Hand-over after the visit, for design

The customer is a production-service company. It builds its own equipment, sets it up in cable makers' plants and keeps it running there. It wants an enclosed, tray-fed assembly cell for USB-A plugs, twelve a year. This is a premium product: reliability counts before price, but standard spares matter.

**The work**
- Plug: 44 x 16 x 8 mm and 6 g finished, with a rear opening 14.6 x 6.6 mm, 24 deep.
- Core: 18 x 14.5 x 6.4 mm, delivered loose.
- Tape: pieces of 12 x 20 mm, lying at 45° on a 25 mm liner. Reel 240 mm across, on a 76 mm core.
- Lay one piece on the plug, fold its tail into the rear opening, then press the core home with up to 150 N. Check the result and keep rejects apart.
- Batches are small, so one plug every 30 s is enough.
- At least 50 plugs to a tray, and 300 waiting inside the cell.

**Handling**
- Tool mounts carry 6 kg for loading and unloading, and 5 kg between the taping and core work.
- Later plugs must be tilted by 45° between those two.

**Site**
- Floor space 7 x 4 m, headroom 3 m, at most 5 t.
- Everything comes in through a goods door 2 m wide.
- Dry indoor hall, 380 V three-phase, 8 kW, air at 0.5 MPa.

**People**
- Trays stand between 750 and 1,100 mm above the floor.
- Tray tables bear 300 N, the keyboard's support 100 N.
- The customer's bar monitor is 820 mm wide, with a VESA 100 mount.
- Operators reach in often to change trays. Hazardous motion must have stopped before a hand gets there (ISO 13855); electrics to IEC 60204-1.
- Technicians must be able to take out a handling unit on site and put it back in the same place.

The designer's answer:

**Nine jobs on two dials**

The work splits into nine jobs: load, inspect, tape, fold, add the core, press, check, reject and unload. An eight-stop dial is one stop short. Twelve stops at the same 508 mm working radius would stand 263 mm apart instead of 389, which leaves tools and arms less room. A tape jam would also stop the pressing.

I use two eight-stop dials, one for tape and one for cores. A belt between them holds about a dozen plugs. A second belt takes rejects to a bin.

Each dial is a bought cam indexer, which locks in its dwell. Ring and nests have an inertia of under 5 kg m². A 1.2 s index peaks near 3 rad/s², so it needs at most 15 N m of the 120 available.

**Three arms**

Loading and unloading are flat moves with a short lift. A gantry would need about 1.3 m of travel, with posts at the tray table where hands come in. Two SCARA arms with links of 600 and 400 mm stand clear of it. The loader's farthest pocket needs 984 mm of its 1,000.

A third SCARA could move plugs from dial A to the belt, but couldn't tilt them. That job gets a six-axis arm with ±120° of pitch.

**What the joints must give**

- **SCARA swing:** about 20 kg m² at full reach. Half a turn in 2 s takes 3.1 rad/s², or 63 N m. The size 32 reducer gives 76 rated and 216 peak.
- **SCARA bearing:** with links of about 11 and 14 kg and 9 kg at the quill, it carries some 230 N m of tilt. The supplier must confirm this.
- **SCARA elbow:** about 3 kg m²; its whole 290° in 2 s takes 5.1 rad/s², or 15 N m. A swing at 180°/s adds up to about 40 at a bent elbow. The gear gives 63 rated and 137 peak.
- **SCARA lift:** 9 kg weighs 88 N; the drive gives 500. Its 1.3 N m brake holds about 650 N through the 2:1 belt and 25 mm lead, as long as the roll axis doesn't turn. Left free with the power off, that axis could be turned by 88 N x 25 mm / 2π = 0.35 N m, and the tool would sink onto a hand. So the roll motor has a brake too: its 0.32 N m hold 8 N m at the axis, through the 10:1 head and the 2.5:1 belt. It makes the motor 40 mm longer, for which the hood leaves 59.
- **SCARA roll:** 6 kg held 62 mm off its axis, swung at 180°/s on a 1 m radius, pulls with 6 x 9.9 x 0.062 = 3.7 N m; the drive gives 7.
- **Six-axis shoulder:** an estimated 191 N m of 200 rated, stretched out with 5 kg at the tool mount. Held at the finger tips, the same load adds 49 N x 0.142 m = 7 N m and leaves almost nothing. This is the tightest joint. The elbow is estimated at 67 of 80, or 74 with the load at the tips.
- **Six-axis wrist:** 5 kg held at the finger tips is 49 N x 0.268 m = 13 N m, against 20.

The six-axis arm's forearm runs between two bolted beams, so it can go in complete. A driven joint on one side and a floating 6205 bearing on the other support it.

**Pressing into an open nest**

The slides sit under a fixed plate inside each ring and push outward, leaving the outside free for the arms. Two 16 mm pistons at 0.5 MPa give 200 N, against the 150 required.

Each nest is open outward, so one shape serves pressing and rejecting. At the fold and press stops an aluminium anvil stands 0.5 mm beyond the plug and carries the force into the deck. At 171 mm up, 200 N bends its 60 x 36 mm section by about 0.02 mm. The stainless blade lies 13 mm below the slide's two 8 mm rods, and 200 N x 13 mm over their 100 mm³ is 26 MPa.

The fold blade enters the opening by 7 to 7.5 mm. The core then leaves 0.2 mm of height for the tape, so the tape's thickness needs a trial.

**Tape that arrives at 45°**

A head that turns each piece would need another axis. I put the tape stop at 45° on the dial instead, so a straight 400 mm traverse lays every piece in line with its plug.

The liner turns sharply round a peel plate while the head travels with it. A 12 mm pad at 9 kPa holds 1 N, far more than a strip of tape weighs; whether it also withstands the liner's pull must be tried. A tucker beside the pad goes 3 mm down behind the plug and bends the tail into the fold blade's way. The pinch spring gives 29 N at 100 mm from its pivot; the roller sits at 60 mm, so the nip gets 48 N.

**A base for a 2 m door**

One welded base, 6 m by 3.15 m, wouldn't get in. Four modules, 1,360 or 1,640 mm wide, roll in on casters, bolt together with M12 screws and stand on 22 feet. Sleeves welded through the posts keep the bolts from crushing the tube.

The decks are 20 mm steel. At 15 mm they would keep 42% of the bending stiffness and give the M12 threads less depth. They weigh about 1.5 t, which the 5 t limit allows.

**Hands at the open ends**

Doors across both ends would slow the tray changes there, so light curtains cover them. Eight locked doors serve the long sides. Another curtain guards the hatch in the rear; how fast the loader, dial A and the six-axis arm stop behind it has to be worked out. The vision computer fills only part of its bay, 1.7 m up in the front: gaps of 125 and 165 mm beside it would let an arm in to the unloader. A screwed-on polycarbonate plate closes them, with vent slots 6 mm wide.

The SCARAs stay 450 mm from the beams. At 2,000 mm/s that allows 0.225 s to stop. Near the ends the swing is limited to 100°/s: 216 N m on 20 kg m² stops it in 0.16 s, leaving about 0.06 s for the electronics. The elbow must be slowed there too, since braking it also loads the swing joint and eats into that 0.06 s; both limits have to be worked out from measured delays, at some cost in pace. The model below has neither lifting eyes on the arms nor sliding doors. Those eyes, the speed limits, the sums left open below and the buyer's answers hold up its release.

The six-axis arm has no end stops. Its fingers could reach 1,358 mm from its waist, and the guard's front is 1,270 away. Safely limited position must hold it back.

**Making a dozen**

- **Frames:** sawn S235 tube, welded, then drilled through the parts they carry.
- **Arm bases, upper arm and forearm:** hollow A356 sand castings with 1.5° of draft, milled at their seats. A die wouldn't pay at 12 or 24 a year.
- **SCARA links, nests and beams:** milled from 6061.
- **Arm hoods and shoulder caps:** sintered PA12, which needs no mould.
- **Trays:** vacuum-formed ABS, 84 a year from one simple tool, with 60 pockets each.
- **Guard:** slotted aluminium profile with 8 mm panes.

Motors, reducers, indexers, cylinders and controls are bought, except for two driver boards.

**Leads and supply**

Controls stand on two plates behind the front panels. Leads rise through the decks. SCARA harnesses arch over the elbow; the six-axis arm's pass through its hollow shafts.

That arm takes 2,700 W / (48 V x 0.85) = 66 A from a 100 A supply. Its pair is 16 mm² to the waist, then 6 mm² as far as a fuse holder in the upper arm. There 15 A guards the elbow's 1.5 mm², which carries 9.8 A, and 10 A the wrist's 1 mm², which carries 7.4 A.

**Assembly and service**

Frames come first, then controls, decks, dials, belts and tape station, arms, guard, console and panels. Nests are set to their stations before their dowel holes are reamed. Each arm stands on two dowels and unplugs under the deck, so it returns to its place.

**Check against the brief**

- **Floor and headroom:** met with the doors shut; 6,042 x 3,460 x 2,570 mm over light curtain, casters, handles, blower and lamp. Missed with them open: each swings nearly 1 m out from its long side, beyond the 4 m. The buyer must say whether they may open over the aisle; if not, they have to slide.
- **Mass:** about 4 t, estimated; to be weighed.
- **Goods door:** met; the widest module is about 1,650 mm over its feet and casters. The guard, and the belts and tape head that overhang a module, go in separately.
- **Trays:** met; 60 pockets each, and 360 plugs in six trays beside the one for finished work. They stand on surfaces 850 to 930 mm high, and their tops reach 990.
- **Pace:** to be tested. The unloader makes three transfers per plug, each with two 2 s swings and 4.3 s of gripping and lifting. That is about 25 s, plus a 1.2 s index and the time lost to the limited swing and elbow near the open end, so little of the 30 s is left. The cycle must be recalculated once both limits are known.
- **Press force:** met at the cylinder, with 200 N; laying and folding the tape, and seating the core over it, are to be tested.
- **Finding and separating rejects:** to be tested.
- **Tool loads:** rated 6 and 5 kg; to be tested, chiefly at the six-axis shoulder. Its 198 of 200 N m and the elbow's 74 of 80 are estimates: both sums must be redone with weighed links before release, and a larger actuator fitted where one fails.
- **Tilt:** met; pointing down at the belt takes 54° of pitch, and 45° more makes 99 of the 120.
- **Tables:** met; 300 N at mid-span bends the 20 mm plate about 0.3 mm.
- **Keyboard support:** to be tested; its front edge comes to rest on the panel 1 mm below.
- **Monitor:** met; 820 mm in a 915 mm bay, on VESA 100.
- **Supply:** 380 V and 0.5 MPa met. The motors total about 7 kW at their shafts. At 0.85 efficiency that is 8.2 kW if all run flat out, over the limit, so the drives' joint load needs a sum and a cap; 8 kW in service is to be measured.
- **Stopping and electrical safety:** stopping before a hand gets there is missed until the limits of swing and elbow near the open ends, and the stops behind the rear hatch, are worked out from measured delays; the electrics are to be tested.
- **Taking a unit out and putting it back:** dowels and plugs return it to its place; lifting out the six-axis arm, about 73 kg, is missed. It is too heavy for hands, and even with its links lowered it stands 615 mm high in a door opening of 750. The 135 mm left are too little for a hook above it, so it needs lifting eyes at its sides and a crane with a flat jib. Where the eyes go has to be worked out from its centre of gravity with the links folded, so that it hangs upright. The SCARAs lack eyes too; at 828 mm they are too tall for the doors and must leave by the open ends.
- **Reliability and spares:** bearings, timing belts and screws are standard sizes; the lives of reducers and bearings aren't shown and must be calculated from the cycle, and spare drives settled with their suppliers.
- **Price:** not costed.

These weak spots stay open:
- Active trays are changed by hand, which stops the cell; the buyer must say whether the 30 s includes that.
- The unloader can't reach the whole core feeder, which must shake the cores toward it.
- The grippers open when the air is dumped, and drop their part; they need a closing spring or a check valve.
- Tape head and feeder stand on different decks, so they need setting again after a move.

design.py (build123d, millimetres) builds the pieces and their assembly, and ends with product, the parts list, where each made piece names the folder of its shop programs. Its other words: bodies: what moves as one, the first standing still; joins: how the copies of a body hold; joints: a tree, each at 0 in the pose drawn; stops: copies that meet at the end of a range; couples: gears, screws, belts and cables; springs: their two ends; cables: drawn only; order: each copy with the way it comes from, and how far; show: about six seconds of the product at work; bends: pressed aside as the other moves; yearly: how many are made in a year; spec: the ratings, loads, sizes and flows of such a product; drives: what moves each axis; tools: tool points with their payload; tolerances: datums, sizes and fits that matter, by piece. Part 1 of 7:

FILE: design.py
"""Tray-fed USB connector assembly cell: two SCARA arms, a six-axis arm, two dials and two belts under one guard."""

import math
from collections import namedtuple
from contextlib import contextmanager
from functools import cache, wraps

from build123d import *


# ---- Base: X runs from the open end, Y from the front
LENGTH, WIDTH, HEIGHT = 6000, 3150, 2000
MIDDLE = WIDTH / 2
FLOOR_GAP, BASE_TOP = 140, 830
END_MODULE = 1360
CABINET = LENGTH / 2 - END_MODULE
TUBE, FLAT_TUBE, LEG_TUBE = 80, 40, 60
TUBE_WALL, TUBE_CORNER, RIVET_HOLE = 4, 6, 11
SKIRT_POST = BASE_TOP - FLOOR_GAP - 2 * FLAT_TUBE
CABINET_POST = BASE_TOP - FLOOR_GAP - 2 * TUBE
INNER_POST_Y, CABINET_FEET_Y = 440, (440, 1520, 2600)
JOINT_BOLT_Z, SLEEVE, SLEEVE_WALL = (320, 650), 20, 3
PAD, PAD_THICK = 70, 20
PANEL_SHEET, PANEL_RETURN = 1.5, 25
STRIP_WIDE, STRIP_THICK, STRIP_LONG, STRIP_SCREWS = 30, 10, 470, 400
DECK_THICK, DECK_SEAM = 20, 2
DECK = BASE_TOP + DECK_THICK
DECK_SCREW_Y = (200, 825, 1450)
TRAY_TABLE = (150, 1260, 1125, 2735, 850)  # x from, to; y from, to; top
FEEDER_TABLE = (4700, 5920, 1105, 2850, 930)
TABLE_BEAM, TABLE_LEG_X, TABLE_BEAM_PITCH = 1060, (250, 1150), 1300
STRETCHER_Z = 620
CABLE_HOLE = 95
CABLE_HOLES = {"front belt": (3160, 1340), "dial A": (1540, 1835), "dial B": (4220, 1400), "tape": (3140, 2120), "rear belt": (3400, 2680), "camera": (2500, 2720)}

# ---- Guard
PROFILE, DOOR_PROFILE = 60, 50
SLOT, LIP, CAVITY, CORE, CORE_HOLE = 8.4, 4, 19, 20, 6.8
HALF = PROFILE / 2
SILL_Z, TRANSOM_Z, ROOF_Z = BASE_TOP + HALF, 1670, HEIGHT - HALF
SILL_TOP, TRANSOM_UNDER, TRANSOM_TOP, ROOF_UNDER = SILL_Z + HALF, TRANSOM_Z - HALF, TRANSOM_Z + HALF, ROOF_Z - HALF
SILL_SCREW_X = (400, 860)  # from each end
CONSOLE_X, DOOR_PITCH = 1005, 1120
DOOR_POSTS = [CONSOLE_X + k * DOOR_PITCH for k in range(1, 5)]
REAR_POST_X, CAGE_X, CAGE_Y = 530, 5160, 700
FRONT_MULLIONS = [DOOR_POSTS[0], LENGTH / 2, DOOR_POSTS[1], DOOR_POSTS[2], CAGE_X]
REAR_MULLIONS = [CONSOLE_X, DOOR_POSTS[0], DOOR_POSTS[2], LENGTH - CONSOLE_X]
ROOF_BARS = [HALF, 1500, 2980, 4385, LENGTH - HALF]
PANE, PANE_IN, PANE_ROOM, SLOT_DEEP = 8, 15, 3, (PROFILE - CORE) / 2
LOW_BAY, BAND = TRANSOM_UNDER - SILL_TOP, ROOF_UNDER - TRANSOM_TOP
SHORT_PANE_IN, PANE_FLOAT, SETTING_STRIP = 7, 1, 1400  # of the fourth roof panes
DOOR_GAP, DOOR_PLAY, DOOR_SWING = 10, 0.8, 107
PIVOT_PLATE, PIVOT_PIN, PIVOT_BUSH, BUSH_FLANGE, LOCK_THICK = 5, 10, 12, 1, 36
PIVOT_COLLAR = PIVOT_PLATE + BUSH_FLANGE
DOOR_WIDE, DOOR_HIGH = DOOR_PITCH - PROFILE - 2 * DOOR_GAP, LOW_BAY - 2 * PIVOT_COLLAR - DOOR_PLAY
HANDLE_Z, HANDLE_PITCH = 1265, 150
BRACE_RUN, BRACE_ANGLE, SHELF_BRACE_RUN = 690, 32, 260
CONSOLE_WIDE = CONSOLE_X - HALF - PROFILE
CONSOLE_RAIL_Z, KEYBOARD_Z, KEYBOARD_DEEP, CONSOLE_SHEET = 1490, 1244, 300, 2
NICHE_HIGH, NICHE_LEAN = CONSOLE_RAIL_Z - HALF - KEYBOARD_Z - 8, 16
RESET_BUTTON_AT, NICHE_CABLE_AT, NICHE_ROOF, CONSOLE_STUD = (-380, 120), (375, 40), 207, (420, 160)
STOP_BUTTON_AT, BUTTON_HOLE = {"Console panel": (880, 1150), "Right side pane": (5580, 1000), "Left side pane": (420, 1150)}, 22.5  # x, z
ISOLATOR, ISOLATOR_X = (100, 130, 70), 1200
MONITOR, MONITOR_AT = (820, 310, 52), (505, 72, 1740)
TOUCH_PANEL, TOUCH_PANEL_Z = (370, 168), 1820
COMPUTER, COMPUTER_X, SHELF_THICK = (460, 520, 190), 5545, 6
LIGHT_AT, LIGHT_D, LIGHT_POLE, LIGHT_TIER = 66, 88, 268, 98
BLOWER_D, BLOWER_LONG, BLOWER_AT = 240, 300, (2470, WIDTH + 135, 2005)
RELIEF_AT = (0, -70)
CURTAIN_Z, CURTAIN_LONG, CURTAIN_EAR = (BASE_TOP + ROOF_UNDER) / 2, {"Tall light curtain": 1120, "Light curtain": 480}, 110
CURTAIN_SECTION, HATCH_X = (8, 32, 15), 1855  # from and to, beside the slot, and thick; the middle of the rear hatch

# ---- Trays
TRAY, TRAY_HIGH, TRAY_SHEET, TRAY_DRAFT = 530, 60, 2, 5
POCKETS, POCKET_PITCH, POCKET_DEEP = (10, 6), (46, 78), 12
POCKET_R, POCKET_WAIST, POCKET_END = 6, (10, 7), (5.2, 20)  # wide in the middle for the fingers, narrow at the ends for the plug
TRAYS = [(755, 2305), (755, 1545), (1790, 610), (2560, 610), (3400, 610), (4170, 610), (5170, 1625)]
TRAY_PIN = 243  # two pins in opposite corners
PLUG, PLUG_CAVITY, PLUG_CORE = (44, 16, 8), (24, 14.6, 6.6), (18, 14.5, 6.4)  # the work: a USB-A plug, and the core that goes into its rear

# ---- Gears and motors
# flange, its thickness, bolt circle, screw, number; body, its length; output, its height, bolt circle, screw, number; hollow shaft
Gear = namedtuple("Gear", "flange thick circle screw count body long output high out_circle out_screw out_count hollow")
GEAR_32 = Gear(138, 14, 125, 6, 8, 113, 30, 80, 34, 62, 8, 8, 0)
GEAR_25 = Gear(107, 12, 96, 5, 8, 86, 28, 63, 28, 46, 8, 6, 0)
ACTUATOR_40 = Gear(180, 16, 164, 8, 8, 146, 110, 110, 32, 90, 10, 8, 40)
ACTUATOR_25 = Gear(120, 12, 108, 5, 8, 96, 70, 70, 32, 52, 8, 6, 24)
ACTUATOR_17 = Gear(84, 8, 75, 4, 6, 66, 55, 40, 18, 31.5, 5, 4, 14)  # its output is ISO 9409-1-31.5-4-M5
TORQUE_40, TORQUE_25, TORQUE_17 = (200, 519), (63, 137), (20, 43)  # N m at 80:1, rated and peak
HIGH_TORQUE_25 = (80, 178)  # the gear of that series bears 82; 400 W give 81
DIAMOND_PINS = {"Large diamond pin": (8, 24), "Middle diamond pin": (6, 20), "Small diamond pin": (5, 12)}
OUTPUT_PIN = dict(zip((10, 8, 5), DIAMOND_PINS))  # on the bolt circle of an output with those screws
Motor = namedtuple("Motor", "side long pilot circle screw shaft reach")
SERVO_750, SERVO_400 = Motor(80, 125, 70, 90, 6, 19, 35), Motor(60, 125, 50, 70, 5, 14, 30)
BRAKE_SERVO, ROLL_SERVO, STEPPER = Motor(60, 150, 50, 70, 5, 14, 30), Motor(60, 145, 38, 70, 5, 14, 100), Motor(60, 76, 38, 70, 5, 8, 45)
PILOT, PILOT_PLAY, MOTOR_FLANGE, SOCKET_DEEP = 3, 0.1, 8, 5
OUTPUT_PLAY = 0.06  # of an output flange in its link's seat
HUB_SCREW_Z, HUB_WALL, KEY_HOLE = 9, 6, 5  # the wave generator's set screw, from the motor's face, and the hole in the case for its key
KEY_PLUG = (6, 8)  # the set screw that shuts that hole
AXLE_SEAT, AXLE_SEAT_DEEP = 52.02, 17  # H7: the outer ring of a 6205 floats, with 1 of room
ROLLER_SEAT, FLOATING_SEAT, JOURNAL = 27.98, 28.01, 0.01  # N7 and H7 for a 6001; k6
ROLLER_BEARING, ROLLER_BORE = 8, 24  # its width, and the hole behind its outer ring

# ---- SCARA arms; heights count from the deck
SCARAS = [(1530, 1390, 180), (4470, 1390, -90)]  # x, y, the way it faces
INNER_ARM, OUTER_ARM = 600, 400
DRAFT, CAST_WALL, STOCK = 1.5, 8, 2.5
SCARA_WALL, ARM_WALL, BASE_PADDING = 13, 12, 0.5  # of the bases at their foot, and the angle at which they thicken toward the risers
SCARA_BASE_HIGH, SCARA_TOP_WALL, SCARA_FOOT = 280, 14, (-195, 115, 125, 12)  # foot: x from, to; half width; thickness
SCARA_PLAN = [(0, 0, 100), (-112, 0, 72)]
SCARA_FOOT_SCREWS, CONDUIT_X = [(x, y) for x in (-168, 88) for y in (-98, 98)], -140
SCARA_FOOT_PINS = [(-130, -110), (55, 112)]
SWING_STOP, ELBOW_STOP, STOP_PIN = (77, 80, 147), (64, 64, 163.5), (12, 35)  # radius of the pin, radius and angle of its buffers: they meet 5 degrees past the range
STOP_PIN_TIGHT = 0.02  # the stop pins hang from seats that are reamed so much under size
INNER_Z, INNER_THICK, INNER_GRIP = SCARA_BASE_HIGH + GEAR_32.high - PILOT, 62, 26
OUTER_Z = INNER_Z + INNER_THICK - PILOT + GEAR_25.high
OUTER_R, OUTER_HIGH, OUTER_FLOOR, OUTER_WALL = 85, 67, 14, 8
FLOOR_Z = OUTER_Z + OUTER_FLOOR
MOTOR_DECK_Z, MOTOR_DECK_THICK, DECK_POSTS = 520, 8, [(x, y) for x in (205, 440) for y in (-52, 52)]
ROLL_BELT, LIFT_BELT, BELT_TAKE_UP = 129.4, 239.2, 5  # centre distances of a 475 and a 660 belt
QUILL, QUILL_LONG, QUILL_END, QUILL_STROKE, QUILL_LEAD = 25, 400, 280, 200, 25
SPLINE_UNDER, BALL_NUT_OVER, TOOL_SOCKET, QUILL_SEAT = 25, 22, 20, QUILL + 0.02
QUILL_FLAT, CLAMP_AT, CLAMP_SLIT, TOOL_HUB = (11.5, 5, 17), (19, 21), 2, (56, 52)  # flat: off the axis, from, to
COLLAR_HIGH, CLIP_GROOVE = 12, (23.9, 1.3)  # the groove is for a DIN 471 circlip 25
QUILL_RISE = FLOOR_Z - SPLINE_UNDER - QUILL_END - TOOL_SOCKET
COLLAR_Z = MOTOR_DECK_Z + MOTOR_DECK_THICK + BALL_NUT_OVER + QUILL_STROKE - QUILL_RISE - QUILL_END  # along the quill
NUT_RING, NUT_FLANGE, NUT_CIRCLE, NUT_D, NUT_PULLEY_CIRCLE = 63, 84, 74, 50, 40
PULLEY_WIDE, ROLL_PULLEY_Z, LIFT_PULLEY_Z = 20, 428, 486
HOOD_WALL, HOOD_FOOT, HOOD_SEAM, HOOD_GLAND_X = 3, 452, 200, 85
NOSE_SEAM, NOSE_SEAM_WIDE, NOSE_SEAM_DEEP = [(495, 476), (440, 480), (395, 505), (352, 575)], 3, 1  # x, z
HOOD_SCREW_X, HOOD_SCREW_Z = ((20, 160), (240, 390)), HOOD_FOOT + 7
HOOD_ROWS = [(470, -88.5, 488.5, 88.5), (560, -84, 488, 87), (630, -52, 486, 82), (675, 5, 483, 75), (695, 45, 476, 62)]  # z, x from, to, half width
TOWER_ROWS = [(640, 215, 478, 70), (720, 270, 474, 58), (790, 322, 468, 54), (828, 352, 452, 42)]
TOOL_OFFSET, TOOL_THICK = 62, 30
GRIPPER, JAW_STROKE, FINGER_TIP = (42, 64, 60), 4, 130
FINGER_OPEN, FINGER_PAD = PLUG[1] / 2 + 1.5, (12, 16, 0.5)  # each pad's face from the middle; wide, long, thick

# ---- Six-axis arm
ARM_AT = (2040, 1270)
ARM_BASE_HIGH, ARM_TOP_WALL, ARM_PLAN, ARM_FOOT = 220, 16, [(0, 0, 110)], (-135, 135, 135, 14)
ARM_FOOT_SCREWS, ARM_FOOT_PINS = [(x, y) for x in (-108, 108) for y in (-108, 108)], [(-124, 0), (124, 0)]
SHOULDER, UPPER_ARM, FOREARM, WRIST = (50, 490), 520, 520, 108
SHOULDER_POSE, ELBOW_POSE, WRIST_POSE = 31, -62, -59
NECK_HALF, NECK_LONG, NECK_WALL, NECK_CABLE_HOLE, FORE_HALF, FORE_LONG, FORE_WALL = 85, 240, 14, 24, 56, 400, 13
FORE_SIDE, HAND_HOLE, HAND_HOLE_X, HAND_COVER, HAND_COVER_CIRCLE = FORE_HALF - 6, 60, 270, 84, 75
CHEEK_PINS, BEAM_PINS = (-82, 82), (180, 278)
NECK_RIM = 12  # the wall round the upper arm, which feeds its lower side as it freezes
JOINT_GAP = ACTUATOR_40.high - PILOT
TURRET_Z, TURRET_THICK, TURRET_LONG = ARM_BASE_HIGH + JOINT_GAP, 50, 190
CHEEK_R, CHEEK_THICK, CAP_HIGH, CAP_SCREWS = 125, 24, 42, [(78, 62), (-88, 48), (-88, -165)]
CHEEK_CABLE = (-30, -150)
BEAM_X, BEAM_THICK, BEAM_FLOOR, BEAM_WALL, BEAM_CABLE_X = 215, 36, 10, 12, 232
ARM_FUSE_AT, ARM_FUSE_LEAD, ARM_FUSE_PITCH = ((BEAM_CABLE_X + UPPER_ARM) / 2, 28), 11, 14  # in the drive beam's pocket; the height of its terminals; from way to way
FEED_PAIR_AT, ELBOW_PAIR_AT, WRIST_PAIR_AT = (BEAM_CABLE_X - 6, 0), (UPPER_ARM + 1, 3), (UPPER_ARM + 6, -3)  # where the fuses' leads pass the beam's floor
FEED_PAIR_Z = NECK_WALL + 6 - NECK_HALF  # their feed lies along the upper arm's idle side, behind the other leads
ROLL_PAIR_AT, PITCH_PAIR_AT = (3, -4.5), (4.5, -2)  # the wrist's pair turns so far off the hollow shafts, for a wide bend into each socket
BRACKET_THICK, WRIST_HALF, WRIST_FLOOR, WRIST_WAY, WRIST_WAY_Z = 16, 42, 40, 30, -16
STUB_FLANGE, STUB_PILOT, STUB_CIRCLE = 100, 50, 76

# ---- Dials, belts and stations; heights count from the deck
DIALS = [(2330, 1965), (3960, 1965)]
RING_R, RING_INNER, RING_Z, RING_THICK, STOPS_A_TURN = 528, 430, 135, 15, 8
CENTRE_PLATE, CENTRE_Z, CENTRE_THICK = 700, 195, 12
NEST, NEST_R, WORK_R, EJECT_ANGLE = (65, 140, 25), 492.5, 508, 135
THRUST_PRELOAD = 0.4  # how far a plug pushes the thrust pin aside
CORE_R, CORE_RISE, THRUST_PIN_AT, ANVIL_GAP = 475, (PLUG[2] - PLUG_CAVITY[2]) / 2, (1, PLUG[1] / 2 + 1.5 - THRUST_PRELOAD), 0.5  # where the core is set down
INDEXER_PINS, ANVIL_PLAN = [(-148, 70), (95, -148)], [(0, -12), (4, -30), (40, -30), (40, 30), (4, 30), (0, 12)]
CHECK_ANGLE, CHECK_R, CHECK_LEAN, CHECK_LEG, CHECK_SHEET = 90, 756, 70, 256, 4  # the camera that checks the finished plug on dial B
CAM_AXIS, CAM_FACE, DIAL_GEARBOX, RING_BORE, RING_CIRCLE = (160, 66), 110, 140, 112, 190
SLIDE_FRONT, SLIDE_STROKE, SLIDE_THICK, BLADE_THICK = {"Press": 340, "Eject": 285}, {"Press": 40, "Eject": 150}, 21, 5
BLADE_PARK, BRIDGE_R, BRIDGE_WIDE, BRIDGE_Z, BIN = NEST_R - NEST[0] / 2 - 8, (532, 600), 40, 161.5, (160, 140, 60)
BLADE_OVERTRAVEL = {"Press": ANVIL_GAP + 1, "Eject": 0}  # a press ends on the work, with 1 of its stroke to spare
BELT_X, BELT_OFFSET, BELT_LONG, BELT_WIDE, BELT_TOP = 2755, 460, 780, 100, 160
ROLLER, BELT_THICK, BELT_SIDE, BELT_DROP = 50, 2, 10, 120
BELT_LEG_X, CROWN, CROWN_FLAT, TAKE_UP = (3100, 3415), 0.8, 40, (-8, 4)  # all legs stand on the right-hand decks
GUIDE_FROM, GUIDE_HIGH, BELT_STOP_X, BELT_STOP_THICK = 70, 11, 759, 10
ROLLER_Z, BELT_INSIDE, STOP_Z = BELT_TOP - BELT_THICK - ROLLER / 2, BELT_WIDE / 2 + 2, BELT_TOP + 0.5 + BELT_STOP_THICK / 2
TAPE_R, TAPE_ANGLE = WORK_R - PLUG[0] / 2 + 8, 45  # the pad lands wholly on the plug, the tucker just behind it
TAPE_NEST = (DIALS[0][0] + round(TAPE_R * math.cos(math.radians(TAPE_ANGLE))), DIALS[0][1] + round(TAPE_R * math.sin(math.radians(TAPE_ANGLE))))
UPRIGHT, UPRIGHT_X, UPRIGHT_FOOT, MODULE_Z = (200, 20, 645), 2980, 15, 605
TAPE_HEAD_X, TAPE_TRAVEL, TAPE_STROKE, PAD_OVERTRAVEL, TAPE_ROD = 2890, 400, 50, 5, 194
SOLE, ROD_SIDE, PAD_HIGH, TUCKER, TUCKER_SCREWS = (-130, 15), 16, 14, (12, 72, 2), (42, 54)  # the sole lies wholly on the left-hand deck
REEL_AT, PULL_AT, PINCH_AT, FEED_PLATE_THICK, SPINDLE = (680, 140), (440, 90), (477.5, 90), 12, 16  # from the nest
HUB, HUB_LONG, HUB_GROOVE = 75.6, 38.4, (71.2, 25, 4)  # groove: diameter, from, width
SPOOL_AT, SPOOL_PULLEY, PULL_ROLLER, PULL_GROOVE, TAPE_SENSOR_X = (335, 75), 30, 40, (36, 3, 4), 470
LINER_GUIDE_AT, LINER_GUIDE, LINER_WAIST, LINER_PLAY = (535, 167), (18, 42), 12, 0.2  # its waist lies under the top of the peel plate
LEVER_PIVOT, LEVER_TOP, LEVER_WIDE, LEVER_THICK, LEVER_GAP = 30, 155, 22, 12, 4
SPRING_Z, SPRING_BLOCK, SPRING_SEATS = 130, 30, (6, 15)  # depth in the lever and in the block
PINCH_SPRING = {"wire": 1, "outer": 7, "active_coils": 13, "free_length": 33, "fitted_length": sum(SPRING_SEATS) + LEVER_GAP}  # 29 N, or 48 N in the nip
HOOD_SHEET, CAMERA_HOOD = 3, (260, 230, 500, 150)  # wide, deep, high, skirt
HOOD_CABLE, SMALL_GROMMET, TABLE_GROMMET, CAMERA_SCREWS = (46, 336), 22.5, 50, (-13, 13)
FEEDER, FEEDER_AT, CAMERA_POST_AT, CAMERA_POST = (450, 420, 130), (5095, 2120), (4800, 2200), 335
IONISER, IONISER_X = (90, 90, 130), -130
FEEDER_CABLE_HOLE, SHELF_CABLE_HOLE = (4780, 2330), (5900, 110)
ROBOT_FEET = [SCARAS[0][:2], SCARAS[1][:2], ARM_AT, *DIALS]

# ---- Controls
CONTROL_PLATE, BOARD, BOARD_HOLES, BOARD_SPACER = (1470, 500, 6), (150, 70, 2), (140, 60), 8
BOARD_TERMINALS = [(-55, -27), (5, -27), (-45, 27), (-15, 27), (15, 27), (45, 27)]  # supply, inputs, then the outputs in pairs
TERMINAL_HIGH, EARTH_STUD_HIGH, SHELF_STUD, MAINS_CLAMP = 10, 15, (5900, 200), (-705, 30, 12)
DECK_STUDS, SILL_STUD_X, POST_STUD_Z = [(x, y) for x in (2750, 3300) for y in (1150, 1750)], 1270, 1000
EARTH_STUD, FRONT_LANE, OVER_PLATE, TRUNK_Y, TRUNK_Z, RISER = (640, -200), 255, 780, 680, 700, PROFILE + 8
BAY_SHEET, BAY_FLOOR_Z, BAY_FLOOR_BACK, BAY_LIP = 3, 205, 404, 37
BAY_GROMMET, BAY_STUD, VENT_AT, VENT, VENT_SCREWS = (125, 340), (1200, 130), (820, 190), 125, 140
ENTRY_SLOT, ENTRY_SCREWS, ENTRY_X, SIDE_ENTRY_Y = (400, 20), 424, (-470, 0, 470), 130
ROBOT_SOCKETS = [("Harness socket", 1560, 1150), ("Harness socket", 4440, 1150), ("Arm socket", 2040, 1030)]

# ---- Materials and finishes
S235, DC01, STAINLESS = "mild steel S235", "steel DC01", "stainless steel 304"
PLATE, EXTRUDED, CAST = "aluminium 6061-T6", "aluminium 6063-T6", "aluminium A356"
FRAME_GREY, PANEL_GREY, CONSOLE_GREY = "#99a199 paint", "#a9b0a8 paint", "#8ba08c paint"
SILVER, ZINC, BLACK, TEAL = "aluminium", "zinc steel", "black plastic", "#00b0a0 plastic"
YELLOW, RED, GRAPHITE, IVORY = "#d8bc1c paint", "#cf4034 paint", "#3a3f42 paint", "#d9dcdf paint"

# ---- ISO metric threads (M22 and M25 are fine), with the sizes of their screws
PITCH = {3: 0.5, 4: 0.7, 5: 0.8, 6: 1, 8: 1.25, 10: 1.5, 12: 1.75, 16: 2, 22: 1, 25: 1.5}
CLEARANCE = {3: 3.4, 4: 4.5, 5: 5.5, 6: 6.6, 8: 9, 10: 11, 12: 13.5, 16: 18}
CAP_HEAD = {3: 5.5, 4: 7, 5: 8.5, 6: 10, 8: 13, 10: 16, 12: 18}
BUTTON_HEAD = {4: 7.6, 5: 9.5, 6: 10.5, 8: 14}
COUNTERBORE = {3: 6.5, 4: 8, 5: 10, 6: 11, 8: 15, 10: 18, 12: 20}
KEY = {3: 2.5, 4: 3, 5: 4, 6: 5, 8: 6, 10: 8, 12: 10}
SCREW_STANDARD = {"Cap": "ISO4762", "Button": "ISO7380", "Countersunk": "ISO10642", "Set": "ISO4026"}
LEAD_IN, SHEET_BREAK, PLATE_BREAK = 0.5, 0.3, 0.5

X, Y, Z = Vector(1, 0, 0), Vector(0, 1, 0), Vector(0, 0, 1)
CUT = Mode.SUBTRACT
PIECES, HOLES = {}, {}


def sin(angle):
    return math.sin(math.radians(angle))


def cos(angle):
    return math.cos(math.radians(angle))


def tan(angle):
    return math.tan(math.radians(angle))


def circle(diameter, count, first=0):
    """Points on a bolt circle."""
    return [(diameter / 2 * cos(first + 360 * k / count), diameter / 2 * sin(first + 360 * k / count)) for k in range(count)]


def corners(wide, high, x=0, y=0):
    return [(x + i * wide / 2, y + j * high / 2) for i in (-1, 1) for j in (-1, 1)]


def aim(point, z, x=None):
    """A place at the point, with its z axis along z."""
    return Plane(point, x_dir=x, z_dir=z).location


# ---- Features, used inside BuildPart
def block(x0, x1, y0, y1, z0, z1, radius=0, mode=Mode.ADD):
    """A box between those faces, its upright edges rounded."""
    with BuildSketch(Plane.XY.offset(z0)) as plan:
        with Locations(((x0 + x1) / 2, (y0 + y1) / 2)):
            RectangleRounded(x1 - x0, y1 - y0, radius) if radius else Rectangle(x1 - x0, y1 - y0)
    extrude(plan.sketch, z1 - z0, mode=mode)


def boss(d, z0, z1, *points, on=Plane.XY, mode=Mode.ADD):
    """Cylinders square to a plane, at its origin or at the points."""
    with Locations(*[on.location * Pos(x, y, (z0 + z1) / 2) for x, y in points or [(0, 0)]]):
        Cylinder(d / 2, abs(z1 - z0), mode=mode)


def turned(*profile, at=(0, 0), on=Plane.XY, mode=Mode.ADD):
    """A profile of (diameter, height) points, revolved square to a plane."""
    centre = Plane(on.location * Pos(*at))
    with BuildSketch(Plane(centre.origin, centre.x_dir, -centre.y_dir)) as section:
        Polygon(*[(d / 2, z) for d, z in profile], align=None)
    revolve(section.sketch, Axis(centre.origin, centre.z_dir), mode=mode)


def bore(d, mouth, floor, at=(0, 0), on=Plane.XY):
    """A flat-bottomed seat with a lead-in."""
    inward = math.copysign(LEAD_IN, floor - mouth)
    turned((0, mouth), (d + 2 * LEAD_IN, mouth), (d, mouth + inward), (d, floor), (0, floor), at=at, on=on, mode=CUT)


def prism(points, z0, z1, radius=0, on=Plane.XY, mode=Mode.ADD):
    """A polygon, extruded square to a plane."""
    with BuildSketch(on.offset(z0)) as plan:
        Polygon(*points, align=None)
        if radius:
            fillet(plan.vertices(), radius)
    extrude(plan.sketch, z1 - z0, dir=on.z_dir, mode=mode)


def hull(*circles):
    """A link's outline: arcs and tangents round circles (x, y, radius), which are listed counter-clockwise."""
    on = lambda c, angle: (c[0] + c[2] * cos(angle), c[1] + c[2] * sin(angle))
    with BuildSketch() as outline:
        if len(circles) == 1:
            Circle(circles[0][2])
        else:
            pairs = list(zip(circles, circles[1:] + circles[:1]))
            outs = [math.degrees(math.atan2(b[1] - a[1], b[0] - a[0]) - math.acos((a[2] - b[2]) / math.dist(a[:2], b[:2]))) for a, b in pairs]
            with BuildLine():
                for (a, b), out, onward in zip(pairs, outs, outs[1:] + outs[:1]):
                    Line(on(a, out), on(b, out))
                    ThreePointArc(on(b, out), on(b, out + (onward - out) % 360 / 2), on(b, onward))
            make_face()
    return outline.sketch


def flange(start, along, wide, thick, leg, angle=90, clip=(0, 0), up=Z):
    """Bends a leg up from a sheet's edge, at an inside radius of one thickness. The sheet lies right of along. Gives the leg's far edge."""
    edge = Plane(start, along, up)
    axis = Axis(edge.from_local_coords((0, 0, 2 * thick if angle > 0 else -thick)), edge.x_dir * math.copysign(1, angle))
    with BuildSketch(Plane(start, along, -edge.y_dir)) as section:
        Rectangle(wide, thick, align=Align.MIN)
    revolve(section.sketch, axis, abs(angle))
    root = Plane(Vertex(edge.origin).rotate(axis, abs(angle)).center(), along, edge.z_dir.rotate(axis, abs(angle)))
    prism([(0, 0), (wide, 0), (wide - clip[1], leg), (clip[0], leg)], 0, thick, on=root)
    return root.shift_origin(root.from_local_coords((0, leg, 0)))


def break_plate(plate):
    """Chamfers the edges that a plate has so far, on both faces."""
    chamfer(plate.faces().filter_by(Axis.Z).edges(), PLATE_BREAK)


def break_sheet(sheet, thick):
    """Breaks both edges of a folded sheet's cut rim."""
    across = lambda edge: abs(edge.length - thick) < 0.01
    rim = [face for face in sheet.faces().filter_by(GeomType.PLANE) if any(map(across, face.edges()))]
    chamfer([edge for face in rim for edge in face.edges() if not across(edge)], SHEET_BREAK)


@cache
def hole_room(kind, d, depth):
    """The room of one hole for a screw, dowel or pin, from its mouth at z = 0 inward."""
    with BuildPart() as p:
        if kind == "blind tap":
            core, deep = d - PITCH[d], depth + 2 * PITCH[d]
            turned((0, 0), (d, 0), (d, depth), (core, depth), (core, deep), (0, deep + 0.3 * core))
        elif kind == "countersink":
            turned((0, 0), (2.25 * d, 0), (CLEARANCE[d], (2.25 * d - CLEARANCE[d]) / 2), (CLEARANCE[d], depth), (0, depth))
        elif kind == "rivet":
            turned((0, 0), (d + 1, 0), (d, 0.5), (d, depth), (0, depth))
        elif kind in ("drill", "blind ream"):
            turned((0, 0), (d, 0), (d, depth), (0, depth + 0.3 * d))
        else:
            boss(d, -LEAD_IN, depth)
    return p.part


def piece(deburred=0, **entry):
    """Lists a piece under its function's name, and drills it for the screws and pins that the assembly gives it. deburred: the thickness of a sheet whose cut edges are broken."""
    def listed(shape):
        name = shape.__name__[5:].replace("_", " ").capitalize()
        PIECES[name] = entry if "bought" in entry else {"folder": shape.__name__[5:], **entry}

        @wraps(shape)
        def make():
            body = shape()
            with BuildPart() as p:
                add(body)
                if deburred:
                    break_sheet(p, deburred)
                if name in HOLES:
                    add([aim(mouth, inward) * hole_room(kind, d, depth) for kind, mouth, inward, d, depth in HOLES[name]], mode=CUT)
            return p.part
        make.name = name
        return make
    return listed


def made(material, finish, **words):
    return piece(material=material, finish=finish, **words)


def bought(what, finish, grams=None, material="steel", **words):
    return piece(bought=what, finish=finish, material=material, **({"grams": grams} if grams else {}), **words)


def thread(d, start, end, male=False):
    return {"male": male, "d": d, "pitch": PITCH[d], "from": list(start), "to": list(end)}


# ---- Standard parts
def make_screw(kind, d, length):
    with BuildPart() as p:
        tip = [(d, 0.5 - length), (d - 1, -length), (0, -length)]
        top = {"Cap": d, "Button": 0.55 * d}.get(kind, 0)
        head = {"Cap": lambda: [(CAP_HEAD[d] - 0.2 * d, top), (CAP_HEAD[d], 0.9 * top), (CAP_HEAD[d], 0), (d, 0)],
                "Button": lambda: [(0.8 * d, top), (0.87 * BUTTON_HEAD[d], 0.45 * top), (BUTTON_HEAD[d], 0.15 * top), (BUTTON_HEAD[d], 0), (d, 0)],
                "Countersunk": lambda: [(2.24 * d, 0), (d, -0.62 * d)],
                "Set": lambda: [(d, 0)]}[kind]()
        turned((0, top), *head, *tip)
        with BuildSketch(Plane.XY.offset(top)):
            RegularPolygon((KEY[d] if kind == "Cap" else 0.6 * d if top or kind == "Countersunk" else d / 2) / 2, 6, major_radius=False)
        extrude(amount=-0.4 * d, mode=CUT)
    return p.part


def make_dowel(d, length):
    with BuildPart() as p:
        turned((0, 0), (0.8 * d, 0), (d, 0.1 * d), (d, length - 0.1 * d), (0.8 * d, length), (0, length))
    return p.part


def diamond_pin(name):
    """Its head bears along y only, so its distance from the pilot or the round pin, along x, may stray"""
    d, length = DIAMOND_PINS[name]
    with BuildPart() as p:
        turned((0, 0), (0.8 * d, 0), (d + 0.02, 0.1 * d), (d + 0.02, length / 2 - 1), (d - 0.02, length / 2 - LEAD_IN), (d - 0.02, length - 0.1 * d), (0.8 * d, length), (0, length))
        for side in (-1, 1):
            prism([(side * x * d, y * d) for x, y in ((0.07, -0.5), (1, -0.5), (1, 0.5), (0.07, 0.5), (0.42, 0))], length / 2 - 1, length, mode=CUT)
    return p.part


@bought("diamond locating pin 8 x 24, hardened, shank p6, head f7", "steel", 8)
def make_large_diamond_pin():
    return diamond_pin("Large diamond pin")


@bought("diamond locating pin 6 x 20, hardened, shank p6, head f7", "steel", 4)
def make_middle_diamond_pin():
    return diamond_pin("Middle diamond pin")


@bought("diamond locating pin 5 x 12, hardened, shank p6, head f7", "steel", 2)
def make_small_diamond_pin():
    return diamond_pin("Small diamond pin")


def nut(d, flats, high):
    with BuildPart() as p:
        with BuildSketch():
            RegularPolygon(flats / 2, 6, major_radius=False)
            Circle(d / 2, mode=CUT)
        extrude(amount=high)
    return p.part


@piece(bought="ISO4032 M12")
def make_joint_nut():
    return nut(12, 18, 10.8)


@piece(bought="ISO4032 M5")
def make_motor_nut():
    return nut(5, 8, 4.7)


@bought("rivet nut M8, steel, knurled, small countersunk head, grip 3 to 5", ZINC, 6, set=True, threads=[thread(8, (0, 0, -TUBE_WALL), (0, 0, -16))])
def make_rivet_nut():
    d, z = RIVET_HOLE, -TUBE_WALL
    with BuildPart() as p:
        turned((9, 0), (d + 1, 0), (d, -0.5), (d, z), (d + 3, z), (d + 3, z - 1.5), (d, z - 2.5), (d, -16), (8, -16), (8, z), (9, z + 0.5))
    return p.part


def grommet(hole, long, wall):
    """A sleeve, tight in its hole, under a flange that bears on z = 0."""
    with BuildPart() as p:
        turned((hole - 2 * wall, -long), (hole - 0.6, -long), (hole + 0.6, 1 - long), (hole + 0.6, 0), (hole + 3 * wall, 0), (hole + 3 * wall, wall), (hole - 2 * wall, wall))
    return p.part


@bought("push-in cable grommet 95 x 20", "black rubber", 45, "rubber")
def make_deck_grommet():
    return grommet(CABLE_HOLE, DECK_THICK, 4)


@bought("push-in cable grommet 50 x 20", "black rubber", 16, "rubber")
def make_table_grommet():
    return grommet(TABLE_GROMMET, DECK_THICK, 3)


@bought("push-in cable grommet 22.5 x 6", "black rubber", 2, "rubber")
def make_small_grommet():
    return grommet(SMALL_GROMMET, 6, 2.5)


@bought("push-in cord grip grommet 14 x 8", "black rubber", 1, "rubber")
def make_quill_grommet():
    return grommet(14, 8, 1.5)


@bought("hammer nut M6 for slot 8, with ribs that cut through the anodising", ZINC, 6, threads=[thread(6, (0, 0, 3), (0, 0, -5))])
def make_hammer_nut():
    """Two round corners let it turn in the slot; the two square ones stop it across the slot as the screw is tightened."""
    reach, wide = CAVITY / 2 - 0.1, SLOT - 0.6
    with BuildPart() as p:
        with BuildSketch():
            Rectangle(2 * reach, wide)
            Circle(reach, mode=Mode.INTERSECT)
            for corner in (Align.MIN, Align.MAX):
                Rectangle(reach, wide / 2, align=corner)
        extrude(amount=-5)
        boss(wide, 0, 3)
        boss(6, -5, 3, mode=CUT)
    return p.part


# ---- Base frames
def box_tube(wide, high, length, mitres=(0, 0), vent=False):
    """Steel tube along z, its length taken on the centre line; a mitre shortens the +x side."""
    with BuildPart() as p:
        block(-wide / 2, wide / 2, -high / 2, high / 2, -wide, length + wide, TUBE_CORNER)
        block(TUBE_WALL - wide / 2, wide / 2 - TUBE_WALL, TUBE_WALL - high / 2, high / 2 - TUBE_WALL, -wide, length + wide, TUBE_CORNER - TUBE_WALL, CUT)
        split(bisect_by=Plane((0, 0, 0), z_dir=(-sin(mitres[0]), 0, cos(mitres[0]))))
        split(bisect_by=Plane((0, 0, length), z_dir=(-sin(mitres[1]), 0, -cos(mitres[1]))))
        if vent:
            boss(6, wide / 2 - TUBE_WALL - 1, wide / 2, (0, length / 2), on=Plane.YZ, mode=CUT)  # lets the air out while welding
    return p.part


@made(S235, FRAME_GREY)
def make_skirt_end_rail():
    return box_tube(TUBE, FLAT_TUBE, WIDTH - TUBE, (45, 45), vent=True)


@made(S235, FRAME_GREY)
def make_skirt_foot_rail():
    return box_tube(TUBE, FLAT_TUBE, WIDTH - TUBE, (45, 45))


@made(S235, FRAME_GREY)
def make_skirt_side_rail():
    return box_tube(TUBE, FLAT_TUBE, END_MODULE - TUBE, (45, 45), vent=True)


@made(S235, FRAME_GREY)
def make_skirt_side_foot_rail():
    return box_tube(TUBE, FLAT_TUBE, END_MODULE - TUBE, (45, 45))


@made(S235, FRAME_GREY)
def make_skirt_top_rail():
    return box_tube(TUBE, FLAT_TUBE, END_MODULE - TUBE / 2, (45, 0))


@made(S235, FRAME_GREY)
def make_skirt_post():
    return box_tube(TUBE, TUBE, SKIRT_POST, vent=True)


@made(S235, FRAME_GREY)
def make_skirt_joint_post():
    return box_tube(TUBE, TUBE, SKIRT_POST)


@made(S235, FRAME_GREY)
def make_crush_sleeve():
    """Welded through a post, it bears the pull of the bolt between two modules"""
    with BuildPart() as p:
        boss(SLEEVE, 0, TUBE)
        boss(SLEEVE - 2 * SLEEVE_WALL, 0, TUBE, mode=CUT)
    return p.part


@made(S235, FRAME_GREY)
def make_floor_beam():
    return box_tube(TUBE, FLAT_TUBE, END_MODULE - 2 * TUBE, vent=True)


def table_leg(table):
    return table[4] - DECK_THICK - LEG_TUBE - FLOOR_GAP - FLAT_TUBE


@made(S235, GRAPHITE)
def make_tray_table_leg():
    return box_tube(LEG_TUBE, LEG_TUBE, table_leg(TRAY_TABLE), vent=True)


@made(S235, GRAPHITE)
def make_feeder_table_leg():
    return box_tube(LEG_TUBE, LEG_TUBE, table_leg(FEEDER_TABLE), vent=True)


@made(S235, GRAPHITE)
def make_table_beam():
    return box_tube(LEG_TUBE, LEG_TUBE, TABLE_BEAM)


@made(S235, GRAPHITE)
def make_table_stretcher():
    return box_tube(LEG_TUBE, LEG_TUBE, TABLE_LEG_X[1] - TABLE_LEG_X[0] - LEG_TUBE, vent=True)


@made(S235, PANEL_GREY)
def make_cabinet_foot_rail():
    return box_tube(TUBE, TUBE, WIDTH - TUBE, (45, 45))


@made(S235, PANEL_GREY)
def make_cabinet_deck_rail():
    return box_tube(TUBE, TUBE, WIDTH - TUBE, (45, 45))


@made(S235, PANEL_GREY)
def make_cabinet_bottom_rail():
    return box_tube(TUBE, TUBE, CABINET - TUBE, (45, 45), vent=True)


@made(S235, PANEL_GREY)
def make_cabinet_top_rail():
    return box_tube(TUBE, TUBE, CABINET - TUBE, (45, 45))


@made(S235, PANEL_GREY)
def make_cabinet_cross_rail():
    return box_tube(TUBE, TUBE, CABINET - 2 * TUBE, vent=True)


@made(S235, PANEL_GREY)
def make_cabinet_corner_post():
    return box_tube(TUBE, TUBE, CABINET_POST)


@made(S235, PANEL_GREY)
def make_cabinet_post():
    return box_tube(TUBE, TUBE, CABINET_POST, vent=True)


@made(S235, PANEL_GREY)
def make_panel_strip():
    with BuildPart() as p:
        block(-STRIP_WIDE / 2, STRIP_WIDE / 2, 0, STRIP_THICK, -STRIP_LONG / 2, STRIP_LONG / 2)
    return p.part


@made(S235, FRAME_GREY)
def make_foot_pad():
    with BuildPart() as p:
        block(-PAD / 2, PAD / 2, -PAD / 2, PAD / 2, 0, PAD_THICK, 6)
    return p.part


@bought("levelling foot 90, M16 x 150, with lock nut", "blackened steel", 620, threads=[thread(16, (0, 0, 0), (0, 0, 40), True)])
def make_levelling_foot():
    floor = PAD_THICK - FLOOR_GAP
    with BuildPart() as p:
        turned((0, floor), (90, floor), (90, floor + 12), (34, floor + 24), (16, floor + 30), (16, 39), (14, 40), (0, 40))
        for z in (floor + 30, -15):
            with BuildSketch(Plane.XY.offset(z)):
                RegularPolygon(12, 6, major_radius=False)
            extrude(amount=15)
    return p.part


CASTER = "swivel stem caster 90, M16, 400 kg"
CASTER_AXLE = Plane((-22, 0, -72), X, -Y)


@bought(CASTER, ZINC, 700, threads=[thread(16, (0, 0, 0), (0, 0, 19), True)])
def make_caster_fork():
    with BuildPart() as p:
        turned((0, -24), (68, -24), (68, -14), (44, -10), (30, -10), (30, 0), (16, 0), (16, 19), (0, 19))
        for side in (-24, 20):
            prism([(-12, -10), (10, -10), (44, 52), (0, 52)], side, side + 4, on=CASTER_AXLE)
        boss(12, -27, 27, on=CASTER_AXLE)
    return p.part


@bought(CASTER, "#e07a10 plastic", 450, "polyurethane")
def make_caster_wheel():
    with BuildPart() as p:
        turned((12, -19), (80, -19), (90, -13), (90, 13), (80, 19), (12, 19), on=CASTER_AXLE)
    return p.part


def pan(wide, high):
    """A lower panel, its face on z = 0, with a return along the top and the bottom."""
    flat = high / 2 - 2 * PANEL_SHEET
    with BuildPart() as p:
        block(-wide / 2, wide / 2, -flat, flat, 0, PANEL_SHEET)
        for side in (-1, 1):
            flange((-side * wide / 2, side * flat, 0), X * side, wide, PANEL_SHEET, PANEL_RETURN - 2 * PANEL_SHEET)
    return p.part


@made(DC01, PANEL_GREY, deburred=PANEL_SHEET)
def make_skirt_side_panel():
    return pan(END_MODULE - 2 * TUBE - 2, SKIRT_POST)


@made(DC01, PANEL_GREY, deburred=PANEL_SHEET)
def make_skirt_end_panel():
    return pan(MIDDLE - 1.5 * TUBE - 2, SKIRT_POST)


@made(DC01, PANEL_GREY, deburred=PANEL_SHEET)
def make_cabinet_panel():
    return pan(CABINET - 2 * TUBE - 4, CABINET_POST - 4)


@made(S235, PANEL_GREY)
def make_bay_floor():
    """It shuts the control bay from below, in the cabinet's own x and y"""
    with BuildPart() as p:
        block(TUBE, CABINET - TUBE, TUBE, BAY_FLOOR_BACK, 0, BAY_SHEET)
        flange((TUBE, BAY_FLOOR_BACK, 0), X, CABINET - 2 * TUBE, BAY_SHEET, BAY_LIP)
        block(*[at + side * VENT / 2 for at in VENT_AT for side in (-1, 1)], 0, BAY_SHEET, 5, CUT)
        boss(TABLE_GROMMET, 0, BAY_SHEET, BAY_GROMMET, mode=CUT)
    return p.part


@made(S235, PANEL_GREY)
def make_bay_side():
    """It shuts the control bay from the well of an end module; its x is the cell's y"""
    with BuildPart() as p:
        block(TUBE + 1, INNER_POST_Y - TUBE / 2 - 1, -CABINET_POST / 2, CABINET_POST / 2, 0, BAY_SHEET)
        block(SIDE_ENTRY_Y - ENTRY_SLOT[1] / 2, SIDE_ENTRY_Y + ENTRY_SLOT[1] / 2, -ENTRY_SLOT[0] / 2, ENTRY_SLOT[0] / 2, 0, BAY_SHEET, 4, CUT)
    return p.part


def deck_plate(column, row):
    """One quarter of the deck, in the cell's own x and y."""
    x0, y0 = END_MODULE + column * CABINET + DECK_SEAM, (TUBE, MIDDLE + DECK_SEAM)[row]
    x1, y1 = x0 + CABINET - 2 * DECK_SEAM, y0 + MIDDLE - TUBE - DECK_SEAM
    with BuildPart() as p:
        block(x0, x1, y0, y1, 0, DECK_THICK, 4)
        for x, y in [*CABLE_HOLES.values(), *ROBOT_FEET]:
            if x0 < x < x1 and y0 < y < y1:
                boss(CABLE_HOLE, 0, DECK_THICK, (x, y), mode=CUT)
    return p.part


DECK_GREY = "#b9bcc0 paint"


@made(S235, DECK_GREY)
def make_front_left_deck():
    return deck_plate(0, 0)


@made(S235, DECK_GREY)
def make_rear_left_deck():
    return deck_plate(0, 1)


@made(S235, DECK_GREY)
def make_front_right_deck():
    return deck_plate(1, 0)


@made(S235, DECK_GREY)
def make_rear_right_deck():
    return deck_plate(1, 1)


@made(PLATE, SILVER)
def make_tray_table():
    with BuildPart() as p:
        block(*TRAY_TABLE[:4], 0, DECK_THICK, 6)
        break_plate(p)
    return p.part


@made(PLATE, SILVER)
def make_feeder_table():
    with BuildPart() as p:
        block(*FEEDER_TABLE[:4], 0, DECK_THICK, 6)
        break_plate(p)
        boss(TABLE_GROMMET, 0, DECK_THICK, FEEDER_CABLE_HOLE, mode=CUT)
    return p.part


# ---- Guard
def profile_section(size):
    """Outline and corner voids of a slot 8 profile."""
    h, c, w = size / 2, CORE / 2, CAVITY / 2
    half_slot = [(h, h - 1.5), (h, SLOT / 2), (h - LIP, SLOT / 2), (h - LIP, w), (w + 2, w), (c, c - 2)]
    side = [(x, -y) for x, y in half_slot] + half_slot[::-1]
    void = [(w + 3, w + 3), (h - 3, w + 3), (h - 3, h - 3), (w + 3, h - 3)]
    quarters = lambda points: [[((x, y), (-y, x), (-x, -y), (y, -x))[k] for x, y in points] for k in range(4)]
    return sum(quarters(side), []), quarters(void)


def slotted(length, size=PROFILE, mitres=None):
    """A length of profile along z; a mitre shortens the +x side."""
    outline, voids = profile_section(size)
    spare = size if mitres else 0
    with BuildPart() as p:
        with BuildSketch(Plane.XY.offset(-spare)):
            Polygon(*outline, align=None)
            for void in voids:
                Polygon(*void, align=None, mode=CUT)
            Circle(CORE_HOLE / 2, mode=CUT)
        extrude(amount=length + 2 * spare)
        if mitres:
            split(bisect_by=Plane((0, 0, 0), z_dir=(-sin(mitres[0]), 0, cos(mitres[0]))))
            split(bisect_by=Plane((0, 0, length), z_dir=(-sin(mitres[1]), 0, -cos(mitres[1]))))
    return p.part

@made(EXTRUDED, SILVER)
def make_front_sill():
    return slotted(LENGTH - 2 * PROFILE)


@made(EXTRUDED, SILVER)
def make_rear_sill():
    return slotted(LENGTH - 2 * PROFILE)


@made(EXTRUDED, SILVER)
def make_front_left_post():
    return slotted(ROOF_UNDER - BASE_TOP)


@made(EXTRUDED, SILVER)
def make_front_right_post():
    return slotted(ROOF_UNDER - BASE_TOP)


@made(EXTRUDED, SILVER)
def make_rear_left_post():
    return slotted(ROOF_UNDER - BASE_TOP)


@made(EXTRUDED, SILVER)
def make_rear_right_post():
    return slotted(ROOF_UNDER - BASE_TOP)


@made(EXTRUDED, SILVER)
def make_console_post():
    return slotted(ROOF_UNDER - SILL_TOP)


@made(EXTRUDED, SILVER)
def make_console_rail():
    return slotted(CONSOLE_WIDE)


@made(EXTRUDED, SILVER)
def make_door_post():
    return slotted(LOW_BAY)


@made(EXTRUDED, SILVER)
def make_front_transom():
    return slotted(LENGTH - PROFILE - CONSOLE_X - HALF)


@made(EXTRUDED, SILVER)
def make_rear_transom():
    return slotted(LENGTH - 2 * PROFILE)


@made(EXTRUDED, SILVER)
def make_mullion():
    return slotted(BAND)


@made(EXTRUDED, SILVER)
def make_shelf_mullion():
    return slotted(BAND)


@made(EXTRUDED, SILVER)
def make_front_roof_rail():
    return slotted(LENGTH - 2 * PROFILE)


@made(EXTRUDED, SILVER)
def make_rear_roof_rail():
    return slotted(LENGTH - 2 * PROFILE)


@made(EXTRUDED, SILVER)
def make_left_roof_rail():
    return slotted(WIDTH - 2 * PROFILE)


@made(EXTRUDED, SILVER)
def make_right_roof_rail():
    return slotted(WIDTH - 2 * PROFILE)


@made(EXTRUDED, SILVER)
def make_roof_bar():
    return slotted(WIDTH - 2 * PROFILE)


def roof_bay(k):
    return ROOF_BARS[k + 1] - ROOF_BARS[k] - PROFILE


@made(EXTRUDED, SILVER)
def make_first_ridge():
    return slotted(roof_bay(0))


@made(EXTRUDED, SILVER)
def make_second_ridge():
    return slotted(roof_bay(1))


@made(EXTRUDED, SILVER)
def make_third_ridge():
    return slotted(roof_bay(2))


@made(EXTRUDED, SILVER)
def make_fourth_ridge():
    return slotted(roof_bay(3))


@made(PLATE, SILVER)
def make_ridge_splice():
    with BuildPart() as p:
        block(-90, 90, -20, 20, 0, 6, 6)
    return p.part


@made(EXTRUDED, SILVER)
def make_brace():
    return slotted(BRACE_RUN / cos(BRACE_ANGLE), DOOR_PROFILE, (BRACE_ANGLE, 90 - BRACE_ANGLE))


@made(EXTRUDED, SILVER)
def make_shelf_brace():
    return slotted(SHELF_BRACE_RUN / cos(45), DOOR_PROFILE, (45, 45))


@made(EXTRUDED, SILVER)
def make_shelf_hanger():
    return slotted(BAND)


@made(EXTRUDED, SILVER)
def make_shelf_post():
    return slotted(BAND - PROFILE)


@made(EXTRUDED, SILVER)
def make_shelf_side_rail():
    return slotted(CAGE_Y - HALF - PROFILE)


@made(EXTRUDED, SILVER)
def make_shelf_end_rail():
    return slotted(CAGE_Y - HALF - PROFILE)


@made(EXTRUDED, SILVER)
def make_shelf_back_rail():
    return slotted(LENGTH - PROFILE - CAGE_X - HALF)


@bought("three-way corner connector 60 for slot 8", SILVER, 380, "aluminium")
def make_corner_connector():
    with BuildPart() as p:
        Box(PROFILE, PROFILE, PROFILE)
        chamfer(p.edges(), 1.5)
    return p.part


@made(EXTRUDED, SILVER)
def make_hinge_stile():
    return slotted(DOOR_HIGH, DOOR_PROFILE)


@made(EXTRUDED, SILVER)
def make_latch_stile():
    return slotted(DOOR_HIGH, DOOR_PROFILE)


@made(EXTRUDED, SILVER)
def make_door_rail():
    return slotted(DOOR_WIDE - 2 * DOOR_PROFILE, DOOR_PROFILE)


@bought("screw-on pivot hinge for slot 8, steel, pin 10", ZINC, 130)
def make_door_pivot():
    """It hooks over the inner face of sill or transom, and slides along the slot to set the leaf"""
    t, pin, top = PIVOT_PLATE, PIVOT_PIN - 0.1, PIVOT_PLATE + PIVOT_BUSH + 1
    with BuildPart() as p:
        prism([(-12, 0), (HALF, 0), (HALF, -HALF - 9), (HALF + t, -HALF - 9), (HALF + t, t), (-12, t)], -20, 20, on=Plane.YZ)
        turned((0, t), (pin, t), (pin, top - LEAD_IN), (pin - 1, top), (0, top))
    return p.part


@bought("flanged plain bush 10 x 12 x 12, dry-running", BLACK, 1, "acetal (POM)")
def make_pivot_bush():
    d, end = PIVOT_BUSH + 0.04, BUSH_FLANGE - PIVOT_BUSH
    with BuildPart() as p:
        turned((PIVOT_PIN, end), (d - 0.6, end), (d, end + 1), (d, 0), (18, 0), (18, BUSH_FLANGE), (PIVOT_PIN + 1, BUSH_FLANGE), (PIVOT_PIN, BUSH_FLANGE - LEAD_IN))
    return p.part


@bought("bow handle 150", BLACK, 110, "PA6-GF30")
def make_door_handle():
    with BuildPart() as p:
        with BuildSketch(Plane.YZ):
            with Locations((0, 10)):
                RectangleRounded(HANDLE_PITCH + 26, 100, 32)
                RectangleRounded(HANDLE_PITCH - 26, 60, 14, mode=CUT)
            split(bisect_by=Plane.XZ, keep=Keep.BOTTOM)
        extrude(amount=13, both=True)
        chamfer([e for e in p.edges() if abs(e.center().X) > 12 and e.center().Z > 1], 3)
    return p.part


@bought("coded safety door switch with guard locking 500 N and latching magnet 30 N, 24 V 6 W, wired in series", "dark grey plastic", 420, "PBT-GF30")
def make_door_switch():
    with BuildPart() as p:
        block(-40, 40, -72, 12, 0, LOCK_THICK, 4)
    return p.part


@bought("coded key with steel keeper, for the door switch", "dark grey plastic", 60)
def make_door_keeper():
    with BuildPart() as p:
        block(-60, 60, -11, 11, 0, (PROFILE - DOOR_PROFILE) / 2, 4)
    return p.part


def pane(wide, high, notch=0):
    """A pane for an opening of that size. Its edges stand in the slots with room to expand, on two feet that clear the screw heads."""
    x, y = wide / 2 + PANE_IN, high / 2 + PANE_IN
    with BuildPart() as p:
        with BuildSketch() as outline:
            Rectangle(2 * x, 2 * y)
            with Locations(*[(side * (x - 50), -y) for side in (-1, 1)]):
                Rectangle(40, 2 * (SLOT_DEEP - PANE_IN))
            if notch:  # for the corner connector
                with Locations((-x, y), (x, y)):
                    Rectangle(2 * notch, 2 * notch, mode=CUT)
            fillet([v for v in outline.vertices() if abs(v.X) < x - 1 and min(abs(v.Y + y), abs(v.Y - y + notch)) < 0.1], 4)
        extrude(amount=PANE / 2, both=True)
    return p.part


def roof_pane(bay, edge=PANE_IN, notch=0):
    """Acrylic, as polycarbonate this wide doesn't go on the router"""
    x, y = roof_bay(bay) / 2, (MIDDLE - HALF - PROFILE) / 2
    with BuildPart() as p:
        block(-x - PANE_IN, x + PANE_IN, -y - edge, y + edge, 0, PANE)
        for side in (-1, 1) if notch else ():  # for the corner connector, and the stack light's lead
            block(-x - PANE_IN, notch - x, *sorted((side * (y - notch), side * (y + edge))), 0, PANE, mode=CUT)
    return p.part


SIDE_GLASS, ROOF_GLASS = "clear", "clear"


@made("acrylic", ROOF_GLASS)
def make_first_roof_pane():
    return roof_pane(0, notch=14)


@made("acrylic", ROOF_GLASS)
def make_second_roof_pane():
    return roof_pane(1)


@made("acrylic", ROOF_GLASS)
def make_third_roof_pane():
    return roof_pane(2)


@made("acrylic", ROOF_GLASS)
def make_fourth_roof_pane():
    return roof_pane(3, SHORT_PANE_IN, 1)


@bought("self-adhesive setting strip, EPDM, 12 x 8 x 1400", "black rubber", 160, "rubber EPDM")
def make_setting_strip():
    """It fills the slot behind a pane's long edge, so that the pane can't creep out of the slot opposite"""
    with BuildPart() as p:
        block(-SETTING_STRIP / 2, SETTING_STRIP / 2, -PANE / 2, PANE / 2, 0, SLOT_DEEP - SHORT_PANE_IN - PANE_FLOAT)
    return p.part


@made("PC", SIDE_GLASS)
def make_door_pane():
    x, y = ((size - DOOR_PROFILE - CORE - PANE_ROOM) / 2 for size in (DOOR_WIDE, DOOR_HIGH))
    with BuildPart() as p:
        block(-x, x, -y, y, -PANE / 2, PANE / 2, 30)
    return p.part


@made("PC", SIDE_GLASS)
def make_right_side_pane():
    return pane(LENGTH - PROFILE - DOOR_POSTS[3] - HALF, LOW_BAY)


@made("PC", SIDE_GLASS)
def make_left_side_pane():
    return pane(REAR_POST_X - HALF - PROFILE, LOW_BAY)


@made("PC", SIDE_GLASS)
def make_band_pane():
    return pane(DOOR_PITCH - PROFILE, BAND)


@made("PC", SIDE_GLASS)
def make_short_band_pane():
    return pane(FRONT_MULLIONS[1] - FRONT_MULLIONS[0] - PROFILE, BAND)


@made("PC", SIDE_GLASS)
def make_narrow_band_pane():
    return pane(FRONT_MULLIONS[2] - FRONT_MULLIONS[1] - PROFILE, BAND)


@made("PC", SIDE_GLASS)
def make_corner_band_pane():
    return pane(CONSOLE_WIDE, BAND, PANE_IN + 4)


@made("PC", SIDE_GLASS)
def make_long_band_pane():
    return pane(REAR_MULLIONS[2] - REAR_MULLIONS[1] - PROFILE, BAND)


@made("PC", SIDE_GLASS)
def make_rear_band_pane():
    return pane(REAR_MULLIONS[3] - REAR_MULLIONS[2] - PROFILE, BAND)


# ---- Console, lights and guard fittings
@made("PVC", "#8ba08c plastic")
def make_console_panel():
    return pane(CONSOLE_WIDE, KEYBOARD_Z - SILL_TOP - PANE_IN - 1)


@made("PVC", "#8ba08c plastic")
def make_touch_panel_plate():
    body = pane(CAGE_X - DOOR_POSTS[2] - PROFILE, BAND)
    with BuildPart() as p:
        add(body)
        block(22 - TOUCH_PANEL[0] / 2, TOUCH_PANEL[0] / 2 - 22, 12 - TOUCH_PANEL[1] / 2, TOUCH_PANEL[1] / 2 - 12, -PANE, PANE, 6, CUT)
    return p.part


@bought("touch panel 15 inch wide, 24 V 15 W", TEAL, 1900, "ABS")
def make_touch_panel():
    w, h = TOUCH_PANEL[0] / 2, TOUCH_PANEL[1] / 2
    with BuildPart() as p:
        block(-w, w, -h, h, 0, 12, 4)
        block(23 - w, w - 23, 13 - h, h - 13, -45, 0, 6)
    return p.part
